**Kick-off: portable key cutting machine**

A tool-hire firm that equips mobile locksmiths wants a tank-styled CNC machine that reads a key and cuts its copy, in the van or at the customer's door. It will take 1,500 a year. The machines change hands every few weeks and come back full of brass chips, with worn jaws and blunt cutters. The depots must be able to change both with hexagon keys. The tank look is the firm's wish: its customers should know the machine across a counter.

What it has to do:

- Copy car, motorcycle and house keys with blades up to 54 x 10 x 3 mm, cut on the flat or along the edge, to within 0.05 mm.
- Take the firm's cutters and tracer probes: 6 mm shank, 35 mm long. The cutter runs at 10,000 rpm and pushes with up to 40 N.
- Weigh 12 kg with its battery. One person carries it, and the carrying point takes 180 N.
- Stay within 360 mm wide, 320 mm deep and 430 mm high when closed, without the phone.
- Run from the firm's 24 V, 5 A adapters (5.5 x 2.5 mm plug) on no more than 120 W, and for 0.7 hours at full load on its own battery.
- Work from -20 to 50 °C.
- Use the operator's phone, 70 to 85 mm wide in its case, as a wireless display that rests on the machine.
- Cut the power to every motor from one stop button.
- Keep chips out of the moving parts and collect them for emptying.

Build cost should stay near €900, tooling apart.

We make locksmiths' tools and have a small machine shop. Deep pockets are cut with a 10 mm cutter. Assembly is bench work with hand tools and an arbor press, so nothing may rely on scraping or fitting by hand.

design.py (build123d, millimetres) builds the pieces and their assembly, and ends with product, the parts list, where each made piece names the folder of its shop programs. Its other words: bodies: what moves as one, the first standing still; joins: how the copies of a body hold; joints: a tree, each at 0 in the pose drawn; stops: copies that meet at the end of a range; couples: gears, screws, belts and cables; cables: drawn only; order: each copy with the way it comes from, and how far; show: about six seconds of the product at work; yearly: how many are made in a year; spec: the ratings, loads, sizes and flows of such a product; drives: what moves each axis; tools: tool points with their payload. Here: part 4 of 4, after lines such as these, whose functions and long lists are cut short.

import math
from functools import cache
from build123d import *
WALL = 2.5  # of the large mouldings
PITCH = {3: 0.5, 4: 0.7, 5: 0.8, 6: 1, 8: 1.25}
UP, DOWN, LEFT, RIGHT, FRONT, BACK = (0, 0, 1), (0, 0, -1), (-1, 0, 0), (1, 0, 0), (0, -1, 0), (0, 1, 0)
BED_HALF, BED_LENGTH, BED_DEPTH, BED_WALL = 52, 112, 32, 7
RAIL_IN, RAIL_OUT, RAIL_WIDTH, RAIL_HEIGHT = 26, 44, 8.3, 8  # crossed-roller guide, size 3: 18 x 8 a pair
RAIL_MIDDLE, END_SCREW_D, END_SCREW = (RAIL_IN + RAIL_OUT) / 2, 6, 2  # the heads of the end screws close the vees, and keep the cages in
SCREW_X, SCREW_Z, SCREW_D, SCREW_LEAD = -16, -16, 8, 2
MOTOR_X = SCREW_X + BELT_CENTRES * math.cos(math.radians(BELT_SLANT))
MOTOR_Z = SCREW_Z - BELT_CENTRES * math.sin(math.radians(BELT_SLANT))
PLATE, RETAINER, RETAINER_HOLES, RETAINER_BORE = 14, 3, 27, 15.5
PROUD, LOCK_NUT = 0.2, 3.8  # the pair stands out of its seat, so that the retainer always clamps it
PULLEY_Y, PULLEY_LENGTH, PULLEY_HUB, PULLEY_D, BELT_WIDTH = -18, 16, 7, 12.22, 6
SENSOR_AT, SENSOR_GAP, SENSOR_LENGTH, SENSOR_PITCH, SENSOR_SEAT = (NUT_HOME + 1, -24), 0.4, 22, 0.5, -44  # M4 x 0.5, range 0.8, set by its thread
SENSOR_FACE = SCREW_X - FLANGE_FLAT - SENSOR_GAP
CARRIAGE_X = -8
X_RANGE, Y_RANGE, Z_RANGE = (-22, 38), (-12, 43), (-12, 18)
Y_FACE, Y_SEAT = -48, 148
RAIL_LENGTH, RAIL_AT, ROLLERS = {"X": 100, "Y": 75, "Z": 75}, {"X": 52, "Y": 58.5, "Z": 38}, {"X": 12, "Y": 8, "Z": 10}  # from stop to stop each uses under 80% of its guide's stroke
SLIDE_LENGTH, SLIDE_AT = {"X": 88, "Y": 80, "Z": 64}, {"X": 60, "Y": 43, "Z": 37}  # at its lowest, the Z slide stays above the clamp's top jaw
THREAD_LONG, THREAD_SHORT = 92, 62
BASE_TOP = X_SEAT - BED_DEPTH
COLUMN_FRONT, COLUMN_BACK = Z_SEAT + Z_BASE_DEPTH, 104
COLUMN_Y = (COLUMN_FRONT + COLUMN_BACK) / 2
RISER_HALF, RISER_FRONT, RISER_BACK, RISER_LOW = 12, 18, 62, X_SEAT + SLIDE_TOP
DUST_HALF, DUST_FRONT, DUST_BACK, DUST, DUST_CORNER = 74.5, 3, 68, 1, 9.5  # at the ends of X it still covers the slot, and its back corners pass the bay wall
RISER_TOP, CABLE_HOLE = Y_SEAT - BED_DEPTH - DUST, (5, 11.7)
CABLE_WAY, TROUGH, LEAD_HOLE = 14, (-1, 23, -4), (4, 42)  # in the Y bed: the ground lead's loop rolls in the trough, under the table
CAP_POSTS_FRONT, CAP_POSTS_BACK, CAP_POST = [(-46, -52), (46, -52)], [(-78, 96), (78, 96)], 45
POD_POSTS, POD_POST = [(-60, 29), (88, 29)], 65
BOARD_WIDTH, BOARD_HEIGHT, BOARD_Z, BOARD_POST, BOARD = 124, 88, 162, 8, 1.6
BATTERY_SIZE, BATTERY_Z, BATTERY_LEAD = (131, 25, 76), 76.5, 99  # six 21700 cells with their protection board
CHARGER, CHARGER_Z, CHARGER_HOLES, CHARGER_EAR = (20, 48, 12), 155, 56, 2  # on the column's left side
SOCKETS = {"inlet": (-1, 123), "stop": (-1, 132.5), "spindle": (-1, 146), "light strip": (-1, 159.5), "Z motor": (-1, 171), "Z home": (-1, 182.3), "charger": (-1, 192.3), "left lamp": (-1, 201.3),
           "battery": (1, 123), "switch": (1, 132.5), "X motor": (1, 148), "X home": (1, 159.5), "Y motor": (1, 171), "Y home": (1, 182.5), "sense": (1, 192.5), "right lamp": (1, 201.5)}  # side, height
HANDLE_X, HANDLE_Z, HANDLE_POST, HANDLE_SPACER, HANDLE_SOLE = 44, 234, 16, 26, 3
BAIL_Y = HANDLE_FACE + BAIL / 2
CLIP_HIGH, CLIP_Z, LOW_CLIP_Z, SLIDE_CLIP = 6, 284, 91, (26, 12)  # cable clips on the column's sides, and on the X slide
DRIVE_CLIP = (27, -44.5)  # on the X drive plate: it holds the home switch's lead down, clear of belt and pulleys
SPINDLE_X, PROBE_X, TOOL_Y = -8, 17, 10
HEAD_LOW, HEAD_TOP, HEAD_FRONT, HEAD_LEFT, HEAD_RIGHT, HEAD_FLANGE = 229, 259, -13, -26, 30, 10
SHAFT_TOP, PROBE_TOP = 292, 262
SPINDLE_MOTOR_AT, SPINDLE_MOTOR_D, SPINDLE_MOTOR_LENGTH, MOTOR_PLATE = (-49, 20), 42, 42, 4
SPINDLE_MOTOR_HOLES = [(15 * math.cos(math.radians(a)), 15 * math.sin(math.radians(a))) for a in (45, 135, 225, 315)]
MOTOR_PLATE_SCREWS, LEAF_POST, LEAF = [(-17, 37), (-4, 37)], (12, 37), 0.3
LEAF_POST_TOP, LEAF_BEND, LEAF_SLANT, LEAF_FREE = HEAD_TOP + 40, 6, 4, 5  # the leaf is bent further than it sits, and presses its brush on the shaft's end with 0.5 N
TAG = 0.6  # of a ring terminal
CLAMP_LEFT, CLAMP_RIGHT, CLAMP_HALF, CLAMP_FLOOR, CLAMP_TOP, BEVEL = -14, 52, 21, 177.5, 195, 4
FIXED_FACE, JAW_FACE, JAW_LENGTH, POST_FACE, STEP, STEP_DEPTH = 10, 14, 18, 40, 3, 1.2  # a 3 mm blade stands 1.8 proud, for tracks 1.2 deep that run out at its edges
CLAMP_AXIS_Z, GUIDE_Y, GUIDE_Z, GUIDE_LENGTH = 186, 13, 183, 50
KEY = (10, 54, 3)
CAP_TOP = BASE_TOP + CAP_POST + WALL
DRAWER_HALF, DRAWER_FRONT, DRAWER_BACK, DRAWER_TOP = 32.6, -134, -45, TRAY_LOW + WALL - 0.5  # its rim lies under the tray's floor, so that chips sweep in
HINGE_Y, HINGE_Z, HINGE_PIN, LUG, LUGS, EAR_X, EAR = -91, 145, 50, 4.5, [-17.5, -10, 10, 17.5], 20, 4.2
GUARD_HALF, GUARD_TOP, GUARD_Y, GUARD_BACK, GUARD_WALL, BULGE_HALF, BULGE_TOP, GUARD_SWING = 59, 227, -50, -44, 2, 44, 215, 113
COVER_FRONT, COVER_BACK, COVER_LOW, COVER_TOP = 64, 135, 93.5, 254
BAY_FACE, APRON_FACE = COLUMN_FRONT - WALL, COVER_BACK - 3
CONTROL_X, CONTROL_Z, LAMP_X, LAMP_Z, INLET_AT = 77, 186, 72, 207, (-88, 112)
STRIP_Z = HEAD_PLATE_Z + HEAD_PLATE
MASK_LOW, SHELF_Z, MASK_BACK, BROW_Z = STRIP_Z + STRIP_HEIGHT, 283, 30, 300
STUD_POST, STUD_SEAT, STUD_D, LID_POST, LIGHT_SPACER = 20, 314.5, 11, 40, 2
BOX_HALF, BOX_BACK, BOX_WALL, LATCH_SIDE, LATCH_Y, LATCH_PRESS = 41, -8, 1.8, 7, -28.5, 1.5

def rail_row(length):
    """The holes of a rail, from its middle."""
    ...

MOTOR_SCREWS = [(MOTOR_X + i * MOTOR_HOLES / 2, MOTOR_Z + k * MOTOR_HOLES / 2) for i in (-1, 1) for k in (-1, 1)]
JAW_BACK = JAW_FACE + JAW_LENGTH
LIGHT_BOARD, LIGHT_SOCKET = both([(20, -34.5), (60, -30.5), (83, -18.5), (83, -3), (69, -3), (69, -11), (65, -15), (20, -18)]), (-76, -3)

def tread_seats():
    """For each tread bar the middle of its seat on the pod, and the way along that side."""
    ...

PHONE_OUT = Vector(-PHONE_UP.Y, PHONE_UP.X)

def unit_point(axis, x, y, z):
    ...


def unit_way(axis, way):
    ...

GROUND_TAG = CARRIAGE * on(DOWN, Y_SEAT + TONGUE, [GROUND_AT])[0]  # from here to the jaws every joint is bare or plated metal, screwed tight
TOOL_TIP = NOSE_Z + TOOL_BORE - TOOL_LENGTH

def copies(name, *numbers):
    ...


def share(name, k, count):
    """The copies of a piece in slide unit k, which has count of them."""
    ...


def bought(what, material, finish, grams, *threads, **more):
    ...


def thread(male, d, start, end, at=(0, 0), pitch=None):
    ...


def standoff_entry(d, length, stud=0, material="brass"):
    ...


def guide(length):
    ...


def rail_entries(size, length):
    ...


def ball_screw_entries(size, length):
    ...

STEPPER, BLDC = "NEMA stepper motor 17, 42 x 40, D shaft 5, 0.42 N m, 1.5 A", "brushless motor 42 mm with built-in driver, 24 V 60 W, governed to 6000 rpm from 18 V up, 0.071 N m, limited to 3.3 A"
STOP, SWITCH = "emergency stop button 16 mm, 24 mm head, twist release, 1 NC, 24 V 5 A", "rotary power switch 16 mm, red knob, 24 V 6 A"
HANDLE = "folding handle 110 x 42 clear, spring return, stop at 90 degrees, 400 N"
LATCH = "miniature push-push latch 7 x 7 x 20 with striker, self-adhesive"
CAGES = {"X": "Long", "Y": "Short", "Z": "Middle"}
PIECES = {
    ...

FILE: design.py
    **rail_entries("Long", RAIL_LENGTH["X"]), **rail_entries("Short", RAIL_LENGTH["Z"]),
    **{f"{size} roller cage": bought(guide(RAIL_LENGTH[axis]), "bearing steel", "bright steel", round(0.27 * ROLLERS[axis], 1)) for axis, size in CAGES.items()},
    **ball_screw_entries("Long", THREAD_LONG), **ball_screw_entries("Short", THREAD_SHORT),
    "Bearing lock nut": bought("bearing lock nut M6 x 0.75", "steel", "blackened steel", 1.5, thread(False, 6, 0, LOCK_NUT, pitch=0.75)),
    "Stepper motor": bought(STEPPER, "laminated steel", "black paint", 272, *[thread(False, 3, 0, -4.5, (round(x - MOTOR_X, 1), round(z - MOTOR_Z, 1))) for x, z in MOTOR_SCREWS]),
    "Stepper shaft": bought(STEPPER, "stainless steel 303", "ground steel", 8),
    "Timing pulley": bought("timing pulley GT2, 20 teeth, 6 mm belt, bore 5", "aluminium 6061", "aluminium", 6, {"male": False, "d": 3, "pitch": 0.5, "from": [0, -2.5, PULLEY_HUB / 2], "to": [0, -8, PULLEY_HUB / 2]}),
    "Timing belt": bought("timing belt GT2, 6 wide, endless, 120 long", "rubber", "black rubber", 1),
    "Home switch": bought("inductive home switch M4 x 0.5, 22 long, range 0.8, NPN, 5 to 24 V", "stainless steel", "stainless steel", 1.9, thread(True, 4, -SENSOR_LENGTH, 0, pitch=SENSOR_PITCH)),
    "Bearing shim": bought("shim ring 15 x 19 x 0.1, steel", "steel", "bright steel", 0.08),
    "Wave washer": bought("wave spring washer for bearing 626, 18.6 x 15.3 x 0.3, 60 N", "spring steel", "bright steel", 0.2, flexible=True),
    "Spindle snap ring": bought("flat wire snap ring for a 19 mm bore, 1 thick", "spring steel", "blackened steel", 0.7, flexible=True),
    "Contact brush": bought("copper-graphite brush 5 x 5 x 5, tinned back", "copper graphite", "grey steel", 0.5),
    "Home buffer": bought("polyurethane stop ring for ball screws 9 x 15 x 13", "polyurethane rubber", "black rubber", 1.7),
    "Guard magnet": bought("neodymium block magnet 8 x 4 x 4, N52", "neodymium", "nickel", 1),
    "Handle base": bought(HANDLE, "steel", "black paint", 85), "Handle": bought(HANDLE, "aluminium", "black paint", 75),
    "Handle spacer": bought(f"aluminium spacer 5.3 x {HANDLE_POST} x {HANDLE_SPACER}", "aluminium", "aluminium", 12.5),
    "Charger": bought("buck-boost charger module for 6S lithium, 24 V in, CC/CV 25.2 V 0.7 A, with enable input", "aluminium", "aluminium", 25),
    "Grommet": bought("split rubber grommet for a 16 x 8 slot, 1 mm panel", "rubber", "black rubber", 0.8, flexible=True),
    "Cable clip": bought("self-adhesive cable clip 12 x 12 with strap, for 3 to 6 mm", "nylon", "white plastic", 0.3),
    "Drawer magnet": bought("neodymium block magnet 20 x 5 x 3, N42", "neodymium", "nickel", 2.3),
    "Stop buffer": bought("self-adhesive rubber buffer 6 x 3", "rubber", "black rubber", 0.1),
    "Spindle nut": {"bought": "ISO4035 M8x1"}, "Home switch nut": {"bought": "ISO4035 M4x0.5"},
    "Spindle motor": bought(BLDC, "steel", "aluminium", 290, *[thread(False, 3, 0, -5, spot) for spot in SPINDLE_MOTOR_HOLES]),
    "Spindle motor shaft": bought(BLDC, "stainless steel 303", "ground steel", 9),
    "Spindle belt": bought("round drive belt 3 mm, endless, 175 long", "TPU", "#8a5a3c plastic", 1.5),
    "Cutter": bought("carbide key cutter 2.0 x 7, shank 6, 35 long", "carbide", "grey steel", 8),
    "Probe": bought("key tracer probe 1.0, shank 6", "high-speed steel", "bright steel", 6),
    "Contact post": standoff_entry(3, LEAF_POST_TOP - HEAD_TOP, 6, "nylon"),
    "Ring terminal": bought("ring terminal M3", "copper", "tin", 0.13),
    "Key blank": bought("flip key blade blank 54 x 10 x 3", "brass", "brass", 12, prop=True),
    "Foot": bought("rubber foot 25 x 12.5 with steel washer, screw hole M4", "rubber", "black rubber", 7),
    "Track standoff": standoff_entry(5, POD_POST, 8), "Cap standoff": standoff_entry(4, CAP_POST, 8), "Board standoff": standoff_entry(3, BOARD_POST, 6),
    "Front lid standoff": standoff_entry(3, STUD_POST), "Rear lid standoff": standoff_entry(4, LID_POST),
    "Light board spacer": bought("nylon spacer 3.2 x 6 x 2", "nylon", "white plastic", 0.1),
    "Emergency stop body": bought(STOP, "PA6", "black plastic", 10, thread(True, 16, 0, -12, pitch=1)), "Emergency stop button": bought(STOP, "PC", "#d42a30 plastic", 5),
    "Power switch body": bought(SWITCH, "PA6", "black plastic", 10, thread(True, 16, 0, -12, pitch=1)), "Power switch knob": bought(SWITCH, "PC", "#d42a30 plastic", 4),
    "Panel nut": bought("panel nut M16 x 1", "brass", "nickel", 2, thread(False, 16, 0, 3, pitch=1)),
    "Work lamp": bought("white LED panel lamp 8 mm, 5 V 0.3 W", "brass", "chrome", 4, thread(True, 8, 0, -12, pitch=0.75)),
    "Lamp nut": bought("panel nut M8 x 0.75", "brass", "nickel", 0.7, thread(False, 8, 0, 2, pitch=0.75)),
    "Power inlet": bought("power inlet with M12 body for a 5.5 plug, 24 V 5 A", "PA6", "black plastic", 5, thread(True, 12, 0, -12, pitch=1)),
    "Inlet nut": bought("panel nut M12 x 1", "brass", "nickel", 1.3, thread(False, 12, 0, 2.5, pitch=1)),
    "Battery": bought("lithium battery pack 6S, 22.2 V 4 Ah, 131 x 76 x 25, with protection board and thermistor", "lithium cells", "blue plastic", 470),
    "Battery pad": bought("self-adhesive foam pad 100 x 50 x 1", "foam", "black rubber", 1),
    "Push latch": bought(LATCH, "acetal", "black plastic", 1.5), "Latch striker": bought(LATCH, "acetal", "black plastic", 0.1),
    "Phone": bought("smartphone in its case", "glass", "#1c1b19 plastic", 200, prop=True),
}


def rails(k, part):
    if part == "roller cage":
        return copies(f"{CAGES['XYZ'[k]]} {part}", 1, 2)
    return share(f"Short {part}", k - 1, 2) if k else copies(f"Long {part}", 1, 2)


def rail_screws(name, k, rails=2):
    """The screws of slide unit k that stand at the holes of its rails."""
    counts = [rails * len(rail_row(length)) for length in RAIL_LENGTH.values()]
    return copies(name, *range(sum(counts[:k]) + 1, sum(counts[:k + 1]) + 1))


BEDS, SLIDES = ["X bed-1", "Y bed-1", "Column-1"], ["X slide-1", "Y table-1", "Z slide-1"]
BALL_SCREWS, BALL_NUTS = [*copies("Long ball screw", 1, 2), "Short ball screw-1"], [*copies("Long screw's ball nut", 1, 2), "Short screw's ball nut-1"]


def bed_parts(k):
    counts = {"Drive plate": 1, "Drive plate dowel": 2, "Drive plate screw": 2, "Screw bearing outer ring": 2, "Bearing retainer": 1, "Retainer screw": 2, "Stepper motor": 1, "Stepper screw": 4,
              "Timing belt": 1, "Home switch": 1, "Home switch nut": 1, "Home buffer": 1, "Stop buffer": 1, "Bearing shim": 1}
    return [BEDS[k], *rails(k, "fixed rail"), *rail_screws("Fixed rail screw", k), *rail_screws("Preload screw", k, 1), *(c for name, count in counts.items() for c in share(name, k, count))]


def slide_parts(k):
    return [SLIDES[k], BALL_NUTS[k], *rails(k, "moving rail"), *share("Nut block", k, 1), *share("Ball nut screw", k, 4), *share("Nut block screw", k, 2), *rail_screws("Moving rail screw", k)]


def ones(*names):
    return [f"{name}-1" for name in names]


BODIES = {
    "frame": ["Base plate-1"],
    "carriage": [*slide_parts(0), *bed_parts(1), *ones("Riser", "Dust cover", "Grommet", "Motor shield", "Hinge pin", "Way cover"), *copies("Way cover screw", 1, 2), *copies("Guard magnet", 3, 4), "Cable clip-4",
                 *copies("Riser screw", 1, 2), *copies("Long dowel", 5, 6), *copies("Short dowel", 3, 4), *share("Shield screw", 0, 4)],
    "table": [*slide_parts(1), *ones("Clamp seat", "Clamp body", "Top jaw", "Clamp rail", "Clamp lock", "Clamp lock screw"), *share("Seat screw", 0, 4), *copies("Top jaw screw", 1, 2),
              *copies("Clamp rail screw", 1, 2), *copies("Jaw guide pin", 1, 2), "Short dowel-7", "Ring terminal-3", "Terminal screw-3"],
    "head": [*slide_parts(2), *ones("Head", "Spindle pinch screw", "Probe pinch screw", "Spindle insulator", "Spindle housing", "Probe insulator", "Probe sleeve", "Probe", "Motor plate", "Spindle motor",
                                    "Wave washer", "Spindle snap ring", "Spindle belt", "Contact post", "Contact leaf", "Contact brush"), "Tool set screw-2", *share("Head screw", 0, 4), *share("Spindle motor screw", 0, 4), *copies("Short dowel", 5, 6),
             *(c for name in ("Spindle bearing outer ring", "Motor plate screw", "Ring terminal", "Terminal screw") for c in copies(name, 1, 2))],
    "spindle": [*ones("Spindle shaft", "Spindle spacer", "Spindle pulley", "Spindle nut", "Cutter", "Tool set screw", "Spindle set screw"), *copies("Spindle bearing inner ring", 1, 2)],
    "spindle rotor": [*ones("Spindle motor shaft", "Motor pulley"), "Spindle set screw-2"],
    "jaw": ones("Clamp jaw", "Keeper pin", "Thrust pad"), "knob": ones("Clamp screw", "Clamp knob", "Knob set screw"), "key": ["Key blank-1"],
    "guard": ["Guard-1", *copies("Guard magnet", 1, 2)], "handle": ["Handle-1"], "chip drawer": ones("Chip drawer", "Drawer magnet"), "storage box": ones("Storage box", "Latch striker", "Key stopper"),
}
JOINTS, COUPLES, DRIVES, JOINS = [], [], [], []
for k, (axis, base, moves, way, limits, speed) in enumerate((("X", "frame", "carriage", RIGHT, X_RANGE, 30), ("Y", "carriage", "table", BACK, Y_RANGE, 30), ("Z", "frame", "head", UP, Z_RANGE, 20))):
    along, pulleys = unit_way(axis, BACK), share("Timing pulley", k, 2)
    BODIES[f"{axis} screw"] = [BALL_SCREWS[k], pulleys[0], f"Pulley set screw-{2 * k + 1}", *share("Bearing lock nut", k, 1), *share("Screw bearing inner ring", k, 2)]
    BODIES[f"{axis} rotor"] = [pulleys[1], f"Pulley set screw-{2 * k + 2}", *share("Stepper shaft", k, 1)]
    JOINTS += [{"name": axis, "type": "slide", "on": base, "moves": moves, "at": unit_point(axis, 0, SLIDE_AT[axis], RAIL_HEIGHT / 2), "axis": way, "range": limits},
               {"name": f"{axis} screw", "type": "hinge", "on": base, "moves": f"{axis} screw", "at": unit_point(axis, SCREW_X, -PLATE / 2, SCREW_Z), "axis": along},
               {"name": f"{axis} rotor", "type": "hinge", "on": base, "moves": f"{axis} rotor", "at": unit_point(axis, MOTOR_X, 0, MOTOR_Z), "axis": along}]
    COUPLES += [{"follows": f"{axis} screw", "drive": axis, "ratio": -360 / SCREW_LEAD * Vector(way).dot(Vector(along)), "between": [BALL_SCREWS[k], BALL_NUTS[k]], "unit": True},
                {"follows": f"{axis} rotor", "drive": f"{axis} screw", "between": pulleys[::-1], "belt": f"Timing belt-{k + 1}"}]
    for side, name, cage, rail in zip((-1, 1), (f"{axis} cage 1", f"{axis} cage 2"), rails(k, "roller cage"), rails(k, "moving rail")):
        BODIES[name] = [cage]
        JOINTS.append({"name": name, "type": "slide", "on": base, "moves": name, "at": unit_point(axis, side * RAIL_MIDDLE, RAIL_AT[axis], RAIL_HEIGHT / 2), "axis": way})
        COUPLES.append({"follows": name, "drive": axis, "ratio": 0.5, "between": [cage, rail], "unit": True})
    DRIVES.append({"joint": axis, "by": [f"Stepper motor-{k + 1}", f"Stepper shaft-{k + 1}"], "rated": 300, "peak": 500, "speed": speed, "brake": False})
    JOINS += [[pin, BEDS[k], "press"] for pin in share("Drive plate dowel", k, 2)] + [[f"Home buffer-{k + 1}", f"Drive plate-{k + 1}", "glue"], [f"Stop buffer-{k + 1}", BEDS[k], "glue"]]
JOINTS += [
    {"name": "spindle", "type": "hinge", "on": "head", "moves": "spindle", "at": [SPINDLE_X, TOOL_Y, HEAD_LOW], "axis": DOWN},
    {"name": "spindle rotor", "type": "hinge", "on": "head", "moves": "spindle rotor", "at": [*SPINDLE_MOTOR_AT, HEAD_TOP], "axis": DOWN},
    {"name": "jaw", "type": "slide", "on": "table", "moves": "jaw", "at": [CARRIAGE_X + JAW_FACE, 0, GUIDE_Z], "axis": RIGHT},
    {"name": "knob", "type": "hinge", "on": "jaw", "moves": "knob", "at": [CARRIAGE_X + JAW_BACK, 0, CLAMP_AXIS_Z], "axis": RIGHT, "range": [(FIXED_FACE - JAW_FACE) * 360 / PITCH[8], (POST_FACE - JAW_BACK) * 360 / PITCH[8]]},
    # The jaws clamp the blank while it is cut, and it lies loose only once the knob is opened
    {"name": "key", "type": "slide", "on": "table", "moves": "key", "at": [CARRIAGE_X + JAW_FACE, 0, CLAMP_TOP], "axis": UP, "range": [0, 3.5], "loose": True},
    {"name": "guard", "type": "hinge", "on": "carriage", "moves": "guard", "at": [CARRIAGE_X, HINGE_Y, HINGE_Z], "axis": RIGHT, "range": [0, GUARD_SWING], "holds_by": "hand"},
    {"name": "handle", "type": "hinge", "on": "frame", "moves": "handle", "at": [0, BAIL_Y, HANDLE_Z], "axis": RIGHT, "range": [0, 90], "holds_by": "hand"},
    {"name": "chip drawer", "type": "slide", "on": "frame", "moves": "chip drawer", "at": [0, DRAWER_FRONT, CAP_TOP + WALL], "axis": FRONT, "range": [0, 60], "comes_out": True},
    {"name": "storage box", "type": "slide", "on": "frame", "moves": "storage box", "at": [0, BOX_BACK, SHELF_Z], "axis": FRONT, "range": [-LATCH_PRESS, 14], "comes_out": True},
]
COUPLES += [{"follows": "spindle rotor", "drive": "spindle", "between": ["Motor pulley-1", "Spindle pulley-1"], "belt": "Spindle belt-1"},
            {"follows": "jaw", "drive": "knob", "ratio": PITCH[8] / 360, "between": ["Clamp body-1", "Clamp screw-1"]}]
DRIVES.append({"joint": "spindle", "by": ["Spindle motor-1", "Spindle motor shaft-1"], "rated": 0.041, "peak": 0.043, "speed": 60000, "brake": False})
JOINS += [[pin, host, "press"] for host, pins in (("Base plate-1", share("Long dowel", 0, 4)), ("Riser-1", copies("Long dowel", 5, 6)), ("Column-1", copies("Short dowel", 1, 2)), ("X slide-1", copies("Short dowel", 3, 4)),
                                                  ("Z slide-1", copies("Short dowel", 5, 6)), ("Clamp seat-1", ["Short dowel-7"]), ("Clamp body-1", copies("Jaw guide pin", 1, 2)), ("Clamp jaw-1", ["Keeper pin-1"]),
                                                  ("Motor shield-1", ["Hinge pin-1"])) for pin in pins]
# The spindle's bearing seats are ground to a light press, k5, and drawn at their nominal size
JOINS += [["Spindle insulator-1", "Head-1", "clamp"], ["Probe insulator-1", "Head-1", "clamp"], ["Spindle housing-1", "Spindle insulator-1", "press"], ["Probe sleeve-1", "Probe insulator-1", "press"],
          *[[f"Spindle bearing inner ring-{n}", "Spindle shaft-1", "press"] for n in (1, 2)], ["Battery pad-1", "Battery box-1", "glue"], ["Push latch-1", "Mask-1", "glue"], ["Latch striker-1", "Storage box-1", "glue"], ["Phone-1", "Phone holder-1", "rests"],
          ["Drawer magnet-1", "Chip drawer-1", "glue"], ["Drawer magnet-2", "Tray-1", "glue"], *[[clip, "Column-1", "glue"] for clip in share("Cable clip", 0, 3)], ["Cable clip-4", "X slide-1", "glue"], ["Cable clip-5", "Drive plate-1", "glue"],
          *[[f"Guard magnet-{n}", "Guard-1" if n < 3 else "Motor shield-1", "glue"] for n in (1, 2, 3, 4)], ["Contact brush-1", "Contact leaf-1", "solder"], ["Key stopper-1", "Storage box-1", "rests"]]


def put(what, way=None, travel=40, **more):
    return {"put": [what] if isinstance(what, str) else what, **({"from": way, "travel": travel} if way else {}), **more}


def group(name, *steps):
    return {"group": name, "steps": list(steps)}


def drive_steps(k):
    """A drive is built on the bench, then pushed onto the end of its bed. Its belt doesn't stretch over the flanges, and goes on together with both pulleys."""
    axis = "XYZ"[k]
    out, back, up, left = (unit_way(axis, way) for way in (FRONT, BACK, UP, LEFT))
    one = lambda name, count=1: share(name, k, count)
    return [put(one("Drive plate dowel", 2), out), put(one("Stop buffer"), out, 120), put(one("Home switch"), left), put(one("Home switch nut"), left),
            group(f"{axis} drive", put(one("Drive plate")), put(one("Home buffer"), back),
                  put(bearings("Screw", 2 * k + 1), out), put(one("Bearing shim"), out), put(bearings("Screw", 2 * k + 2), out), put(one("Bearing retainer"), out), put(one("Retainer screw", 2), out),
                  group(f"{axis} ball screw", put([BALL_SCREWS[k], BALL_NUTS[k]]), put(one("Nut block"), back, 100), put(one("Ball nut screw", 4), out, 90)), put(f"@{axis} ball screw", back),
                  put(one("Bearing lock nut"), out), put(one("Stepper motor") + one("Stepper shaft"), back), put(one("Stepper screw", 4), out),
                  group(f"{axis} belt", put(one("Timing pulley", 2)), put(one("Timing belt"), in_place="wound")), put(f"@{axis} belt", out), put(one("Pulley set screw", 2), up, 30)),
            put(f"@{axis} drive", out, 110), put(one("Drive plate screw", 2), out)]


def rail_steps(k):
    """The adjustable rail goes in backed off, on loose screws. With the slide on it is preloaded, then locked through the slide's key holes; the nut block is tightened last."""
    axis = "XYZ"[k]
    up, pairs = unit_way(axis, UP), zip(rails(k, "fixed rail"), rails(k, "moving rail"), rails(k, "roller cage"))
    slide = [group("table", put(SLIDES[k]), put("Ring terminal-3", DOWN), put("Terminal screw-3", DOWN)), put("@table", up)] if axis == "Y" else [put(SLIDES[k], up)]
    return [*[put(list(pair), up) for pair in pairs], put(rail_screws("Fixed rail screw", k), up), *slide, put(rail_screws("Moving rail screw", k), up),
            put(rail_screws("Preload screw", k, 1), unit_way(axis, RIGHT)), put(share("Nut block screw", k, 2), up)]


def track_steps(k, side, way):
    bars = len(tread_seats())
    return [put(f"{side} track pod-1", way), put(share("Track standoff", k, 2), way, 90),
            group(f"{side} track", put(f"{side} side plate-1"), put(share("Tread bar", k, bars), [-v for v in way]), put(share("Tread screw", k, bars), way)), put(f"@{side} track", way, 70), put(share("Side plate screw", k, 2), way)]


def bearings(use, n):
    return [f"{use} bearing {part} ring-{n}" for part in ("inner", "outer")]


ORDER = [
    put("Base plate-1"), put(share("Long dowel", 0, 4), UP),
    group("X stage", put("X bed-1"), *drive_steps(0)), put("@X stage", UP, 80), put(share("X bed screw", 0, 4), UP, 60), *rail_steps(0),
    put(copies("Short dowel", 3, 4), UP), put("Riser-1", UP), put(copies("Long dowel", 5, 6), UP), put("Cable clip-4", UP), put("Cable clip-5", RIGHT), put(share("Cap standoff", 0, 4), UP),
    group("deck", put("Tray-1"), put("Drawer magnet-2", DOWN), put("Base cap-1", DOWN), put(copies("Tray screw", 1, 2), DOWN)), put("@deck", UP, 80), put(share("Cover screw", 0, 4), UP),
    group("dust cover", put("Dust cover-1"), put("Grommet-1", UP)), put("@dust cover", UP),
    group("Y stage", put("Y bed-1"), *drive_steps(1)), put("@Y stage", UP, 60), put(copies("Riser screw", 1, 2), UP, 80), *rail_steps(1),
    put("Way cover-1", UP), put(copies("Way cover screw", 1, 2), FRONT), group("seat", put("Clamp seat-1"), put("Short dowel-7", UP)), put("@seat", UP), put(share("Seat screw", 0, 4), UP),
    group("shield", put("Motor shield-1"), put(copies("Guard magnet", 3, 4), DOWN, 80), group("guard", put("Guard-1"), put(copies("Guard magnet", 1, 2), BACK)), put("@guard", FRONT, 60), put("Hinge pin-1", RIGHT, 90)),
    put("@shield", UP, 90), put(copies("Shield screw", 1, 2), LEFT), put(copies("Shield screw", 3, 4), RIGHT),
    put("Clamp rail-1", UP), put(copies("Clamp rail screw", 1, 2), UP), put("Clamp lock-1", UP), put("Clamp lock screw-1", UP),
    group("clamp", put("Clamp body-1"), group("jaw", put("Clamp jaw-1"), put("Thrust pad-1", RIGHT)), put("@jaw", UP), put(copies("Jaw guide pin", 1, 2), LEFT, 60),
          put("Top jaw-1", UP), put(copies("Top jaw screw", 1, 2), UP), put("Clamp screw-1", RIGHT), put("Keeper pin-1", UP), put("Clamp knob-1", RIGHT), put("Knob set screw-1", DOWN)),
    put("@clamp", RIGHT, 100),
    group("Z stage", put("Column-1"), put("Charger-1", LEFT), put(copies("Charger screw", 1, 2), LEFT), put(copies("Short dowel", 1, 2), FRONT), put("Z base-1", FRONT), put(share("Z base screw", 0, 4), BACK), *drive_steps(2), *rail_steps(2), put(copies("Short dowel", 5, 6), FRONT),
          group("bay wall", put("Bay wall-1"), put(ones("Emergency stop body", "Emergency stop button"), FRONT), put(ones("Power switch body", "Power switch knob"), FRONT), put(copies("Panel nut", 1, 2), BACK),
                put(copies("Work lamp", 1, 2), FRONT), put(copies("Lamp nut", 1, 2), BACK)),
          put("@bay wall", FRONT, 70), put(share("Cover screw", 1, 4), FRONT),
          group("head", put("Head-1"),
                group("spindle", put("Spindle housing-1"), put(bearings("Spindle", 1), DOWN), put("Spindle snap ring-1", DOWN), put("Spindle spacer-1", UP, 50), put("Wave washer-1", UP), put(bearings("Spindle", 2), UP),
                      put("Spindle insulator-1", UP, 60), put("Spindle shaft-1", DOWN, 80), put("Spindle pulley-1", UP), put("Spindle nut-1", UP), put("Spindle set screw-1", FRONT)), put("@spindle", DOWN, 80),
                group("probe", put("Probe sleeve-1"), put("Probe insulator-1", UP)), put("@probe", DOWN, 50), put("Spindle pinch screw-1", LEFT), put("Probe pinch screw-1", RIGHT),
                put(ones("Cutter", "Probe"), DOWN), put(copies("Tool set screw", 1, 2), FRONT)),
          put("@head", FRONT), put(share("Head screw", 0, 4), FRONT, 80),
          group("spindle drive", put(ones("Spindle motor", "Spindle motor shaft")), put("Motor plate-1", UP), put(share("Spindle motor screw", 0, 4), UP), put("Motor pulley-1", UP), put("Spindle set screw-2", FRONT)),
          put("@spindle drive", UP, 80), put(copies("Motor plate screw", 1, 2), UP), put("Spindle belt-1", in_place="wound"), put("Contact post-1", UP),
          group("contact", put("Contact leaf-1"), put("Contact brush-1", DOWN)), put("@contact", UP),
          put(copies("Ring terminal", 1, 2), UP), put(copies("Terminal screw", 1, 2), UP),
          put(share("Board standoff", 0, 4), BACK), put("Main board-1", BACK), put(share("Board screw", 0, 4), BACK)),
    put("@Z stage", UP, 220), put(copies("Column screw", 1, 2, 3), DOWN),
    put("Base shell-1", DOWN, 90), put(share("Foot", 0, 4), DOWN), put(share("Foot screw", 0, 4), DOWN), *track_steps(0, "Left", LEFT), *track_steps(1, "Right", RIGHT),
    group("mask", put("Head plate-1"), put(copies("Rear lid standoff", 1, 2), UP), put(copies("Lid standoff screw", 1, 2), DOWN), put("Skirt-1", DOWN), put("Diffuser-1", UP), put(copies("Light board spacer", 1, 2), UP),
          put("Light board-1", UP), put("Mask-1", UP), put(copies("Mask screw", 1, 2), DOWN), put(copies("Light board screw", 1, 2), DOWN), put(copies("Front lid standoff", 1, 2), UP), put("Push latch-1", UP)),
    put("@mask", UP, 110), put(copies("Head plate screw", 1, 2), LEFT), put(copies("Head plate screw", 3, 4), RIGHT), put(copies("Cable clip", 1, 2), UP), put("Cable clip-3", RIGHT, 10),
    group("battery", put("Battery box-1"), put("Battery pad-1", FRONT), put("Battery-1", FRONT)), put("@battery", BACK), put(copies("Battery screw", 1, 2), BACK),
    group("rear cover", put("Rear cover-1"), put("Power inlet-1", BACK), put("Inlet nut-1", FRONT)), put("@rear cover", BACK, 90), put(copies("Edge screw", 1, 4), FRONT, 130), put(copies("Edge screw", 2, 3, 5, 6), FRONT),
    put(copies("Handle spacer", 1, 2), BACK), put(ones("Handle base", "Handle"), BACK), put(copies("Handle screw", 1, 2), BACK),
    put("Lid-1", UP, 90), put(copies("Lid stud", 1, 2), UP), put(copies("Cover screw", 9, 10), UP), put("Phone holder-1", UP), put(copies("Holder screw", 1, 2), UP),
    group("storage box", put("Storage box-1"), put("Latch striker-1", BACK), put("Key stopper-1", UP)), put("@storage box", FRONT),
    group("chip drawer", put("Chip drawer-1"), put("Drawer magnet-1", UP)), put("@chip drawer", FRONT, 100),
    put("Key blank-1", path=[[0, 0, 3.5], [40, 0, 0], [0, 0, 7], [90, 0, 0]]), put("Phone-1", [0, PHONE_OUT.X, PHONE_OUT.Y]),
]


def cable(d, socket, *points, finish="black rubber"):
    """A lead through (body, place, direction) into its socket on the edge of the main board."""
    side, z = SOCKETS[socket]
    plug = ("frame", (side * (BOARD_WIDTH / 2 - 1), SOCKET_Y, z), (-side, 0, 0))
    return {"d": d, "finish": finish, "through": [[body, list(at), list(way)] for body, at, way in (*points, plug)]}


def leads(colours, apart, socket, *points):
    """Single cores side by side."""
    shifted = lambda k: [(body, tuple(Vector(at) + Vector(apart) * (k - (len(colours) - 1) / 2)), way) for body, at, way in points]
    return [cable(1.2, socket, *shifted(k), finish=f"{colour} rubber") for k, colour in enumerate(colours)]


def run(body, *points):
    return [(body, at, way) for at, way in points]


def drop(socket, x, bend=10):
    """The last straight of a lead that comes down (or, with a negative bend, up) to its socket."""
    side, z = SOCKETS[socket]
    return ("frame", (side * x, SOCKET_Y, z + bend), DOWN if bend > 0 else UP)


def in_grommet(x, y):
    return [((CARRIAGE_X + CABLE_HOLE[0] + x, CABLE_HOLE[1] + y, z), DOWN) for z in (RISER_TOP + DUST + 1, RISER_TOP - 2)]


def slide_loop(x, y):
    """The Y stage's leads, wrapped as one: clipped on the X slide and on the column, with a level loop between that bends at 30 mm or more."""
    return [("carriage", (CARRIAGE_X + SLIDE_CLIP[0], SLIDE_CLIP[1] - x, RISER_LOW + CLIP_HIGH + y), RIGHT), ("frame", (64 + x, 48, 94 + y), BACK),
            ("frame", (BED_HALF + CLIP_HIGH + x, COLUMN_Y, LOW_CLIP_Z + y), BACK)]


def from_switch(axis):
    return unit_point(axis, SENSOR_FACE - SENSOR_LENGTH, *SENSOR_AT), unit_way(axis, LEFT)


def in_clip(side, up=0):
    return (side * (BED_HALF + CLIP_HIGH), COLUMN_Y, CLIP_Z + up), BACK


SOCKET_Y = COLUMN_BACK + BOARD_POST + BOARD + 3
# Rails and their loads:
#   24 V, 5 A from the adapter (cable "inlet") or 22.2 V from the battery (cable "battery"), each through a Schottky diode, so that either takes over without a break;
#     then a 5 A slow fuse and the power switch (cable "switch")
#   charging, 0.8 A from the adapter alone, through a diode and a 1.5 A fuse to the charger and back to the battery (cable "charger"); the controller stops it while a motor is on
#   motor rail, 24 V 4.5 A at most, through the normally closed emergency stop (cable "stop") and a soft-start transistor, which spares both contacts the inrush:
#     three DRV8825 stepper drivers, set to 0.9 A a phase, which stalls an axis at 500 N and takes 0.4 A of the rail for each (cables "X motor", "Y motor", "Z motor"),
#     and the spindle motor's own driver, 3 A rated and 3.3 A at its limit, with its speed line (cable "spindle")
#   in all 4.75 A or 114 W while it cuts, and 1.05 A while it charges
#   5 V, 1 A from a step-down converter: home switches (cables "X home", "Y home", "Z home", to inputs), light strip (cable "light strip"), work lamps (cables "left lamp", "right lamp")
#   3.3 V, 0.5 A from a regulator: ESP32 controller with Bluetooth; contact inputs of cutter and probe (red and blue "sense" leads), which the key and the clamp pull to ground (black "sense" lead)
CABLES = [
    cable(4, "inlet", *run("frame", ((INLET_AT[0], COVER_BACK - 18, INLET_AT[1]), FRONT), ((INLET_AT[0] - 2, 103, 124), UP), ((-82, 113, 134), (0.7, 0.7, -0.2)))),
    cable(4, "battery", *run("frame", ((BATTERY_SIZE[0] / 2, COLUMN_BACK + 5, BATTERY_LEAD), RIGHT), ((82, 112, 112), UP))),
    *[cable(3, name, *run("frame", ((side * CONTROL_X, BAY_FACE + 28, CONTROL_Z), BACK), ((side * (CONTROL_X + 3), 120, CONTROL_Z - 13), DOWN)), drop(name, 78, 14)) for name, side in (("stop", -1), ("switch", 1))],
    *[lead for name, x in (("left lamp", -LAMP_X), ("right lamp", LAMP_X)) for lead in leads(("red", "black"), (0, 0, 2), name, *run("frame", ((x, BAY_FACE + 18, LAMP_Z), BACK), ((x, 108, LAMP_Z - 2), BACK)))],
    cable(3, "X motor", *run("frame", ((23, 69, 26), BACK), ((32, 77.5, 26), RIGHT), ((60, 78, 25), RIGHT), ((72, 78, 42), UP), ((64, 91, 78), UP), ((68, 96, 100), UP), ((78, 104, 118), (0.3, 0.5, 1))), drop("X motor", 76, -11)),
    cable(3, "charger", *run("frame", ((-BED_HALF - CHARGER[2] / 2, COLUMN_Y + CHARGER[0] / 2, CHARGER_Z + 18), BACK), ((-70, 111, 176), (-1, 0.3, 0.5))), drop("charger", 74, -9)),
    cable(2, "X home", *run("frame", from_switch("X"), ((48, -33, 42), RIGHT), *[((73, y, BASE_TOP + 1.2), BACK) for y in (-18, 19)], (unit_point("X", DRIVE_CLIP[0], -PLATE - CLIP_HIGH, DRIVE_CLIP[1]), BACK),
                            ((78, 74, 38), UP), ((66, 96, 80), UP), ((72, 99, 116), UP)), drop("X home", 74, -10)),
    cable(3, "Y motor", *run("carriage", ((-3, -16, 124), BACK), ((-2, 2, 127), BACK), *in_grommet(2, 0)), *slide_loop(-1, -0.5), *run("frame", ((72, 101, 102), (0.5, 0, 1)), ((78, 104, 130), UP)), drop("Y motor", 78, -12)),
    cable(2, "Y home", *run("carriage", from_switch("Y"), ((-60, -33, 118), DOWN), ((-50, -30, 110), RIGHT), ((-14, -13, 111), (0.5, 1, 0.2)), ((-8, 3, 123), BACK), *in_grommet(-1, 0)),
          *slide_loop(1.6, -0.5), *run("frame", ((76, 100, 102), (0.5, 0, 1)), ((82, 102, 134), UP)), drop("Y home", 80, -12)),
    cable(1.2, "sense", *run("table", (GROUND_TAG.position + Vector(0, 3, -TAG / 2), BACK)),
          *run("carriage", ((12, 8, 145.5), BACK), ((4, 16, 145.5), LEFT), ((-4, 8, 145.5), FRONT), ((-4, -2, 145.5), FRONT), ((CARRIAGE_X + LEAD_HOLE[0], Y_FACE + LEAD_HOLE[1], 133), DOWN), ((-6, 3, 128), BACK), *in_grommet(-3, 0)),
          *slide_loop(0.6, 1.6), *run("frame", ((79, 100, 104), (0.5, 0, 1)), ((85, 104, 136), UP)), drop("sense", 84, -12)),
    cable(3, "Z motor", *run("frame", ((-43, 114, 256), LEFT), ((-58, 114, 254), LEFT), ((-70, 118, 240), DOWN), ((-84, 122, 205), DOWN)), drop("Z motor", 80, 12)),
    cable(2, "Z home", *run("frame", from_switch("Z"), ((54, 107, 271), BACK), ((57, 116, 258), DOWN), ((57, 118, 230), DOWN), ((42, 118, 216), LEFT), ((-60, 118, 216), LEFT)), drop("Z home", 86, 12)),
    *leads(("red", "green", "black"), (1.4, 0, 0), "light strip", *run("frame", ((*LIGHT_SOCKET, STRIP_Z + LIGHT_SPACER + BOARD + 2), BACK), ((-80, 40, 266), BACK), ((-80, 100, 266), BACK), ((-80, 110, 252), DOWN), ((-80, 111, 222), DOWN), ((-90, 112, 196), DOWN)), drop("light strip", 88, 14)),
    cable(3.5, "spindle", *run("head", ((-58, 39, 236), (-0.4, 0.9, 0)), ((-64, 54, 252), UP)), *run("frame", ((-59, 78, 281), BACK), in_clip(-1), ((-66, 114, 264), DOWN), ((-86, 119, 210), DOWN)), drop("spindle", 90, 16)),
    cable(1.5, "sense", *run("head", ((LEAF_POST[0] + 3, LEAF_POST[1], LEAF_POST_TOP + LEAF + TAG / 2), RIGHT), ((50, 42, 280), (1, 0.5, -0.3))),
          *run("frame", ((58, 78, 281), BACK), in_clip(1, 0.9), ((66, 112, 262), DOWN), ((82, 120, 215), DOWN)), drop("sense", 80), finish="red rubber"),
    cable(1.5, "sense", *run("head", ((PROBE_X + 3, TOOL_Y, PROBE_TOP + TAG / 2), RIGHT), ((52, 30, 266), BACK)),
          *run("frame", ((58, 78, 277), BACK), in_clip(1, -0.9), ((64, 110, 260), DOWN), ((84, 118, 215), DOWN)), drop("sense", 82), finish="blue rubber"),
]
KEY_X = CARRIAGE_X + (FIXED_FACE + JAW_FACE) / 2
TO_PROBE, TO_CUTTER, TO_KEY = PROBE_X - KEY_X, SPINDLE_X - KEY_X, CLAMP_TOP - STEP_DEPTH + KEY[2] - TOOL_TIP + 0.05
SHOW = [
    {"light": True, "move": {"Z": 16, "X": TO_PROBE, "Y": -10}, "seconds": 0.9},  # over the key
    {"move": {"Z": TO_KEY - 1}, "seconds": 0.6},
    {"move": {"X": TO_PROBE + 2, "Y": 10}, "seconds": 0.5},  # the probe runs along a key's track
    {"move": {"X": TO_PROBE - 2, "Y": 30}, "seconds": 0.5},
    {"move": {"Z": 10}, "seconds": 0.4},
    {"move": {"X": TO_CUTTER, "Y": -10, "spindle": 1080}, "seconds": 0.9},
    {"move": {"Z": TO_KEY, "spindle": 1800}, "seconds": 0.4, "steady": True},
    {"move": {"X": TO_CUTTER + 2, "Y": 10, "spindle": 2880}, "seconds": 0.6, "steady": True},  # the cutter follows it
    {"move": {"X": TO_CUTTER - 2, "Y": 30, "spindle": 3960}, "seconds": 0.6, "steady": True},
    {"move": {"Z": 16, "spindle": 4320}, "seconds": 0.4},
    {"move": {"X": -18, "Y": 0, "guard": GUARD_SWING - 10}, "seconds": 0.9},
]
product = {
    "name": "Tank-styled portable CNC key cutting machine",
    "yearly": 1500,
    "pieces": PIECES, "bodies": BODIES, "joins": JOINS, "joints": JOINTS, "couples": COUPLES,
    "stops": [{"joint": joint, "at": at, "between": pair} for joint, swing, pair in (("guard", GUARD_SWING, ones("Guard", "Motor shield")), ("handle", 90, ones("Handle", "Handle base"))) for at in (0, swing)],
    "drives": DRIVES, "cables": CABLES, "order": ORDER, "show": SHOW,
    "tools": [{"on": "Cutter-1", "at": [SPINDLE_X, TOOL_Y, TOOL_TIP], "payload_kg": 0}, {"on": "Clamp body-1", "at": [CARRIAGE_X + FIXED_FACE, 0, CLAMP_TOP], "payload_kg": 0.012}],
    # The depth is that of the hull, without the tracks' noses, the drawer's grip and the handle
    "spec": {"size": [320, 270, None], "grams": 12000, "volts": 24, "watts": 120, "run_hours": 0.7, "celsius": [-20, 50], "rpm": 10000,
             "loads": [{"on": "Cutter-1", "newtons": 40, "way": RIGHT, "at": [SPINDLE_X, TOOL_Y, TOOL_TIP]}, {"on": "Handle-1", "newtons": 180, "way": UP}]},
}
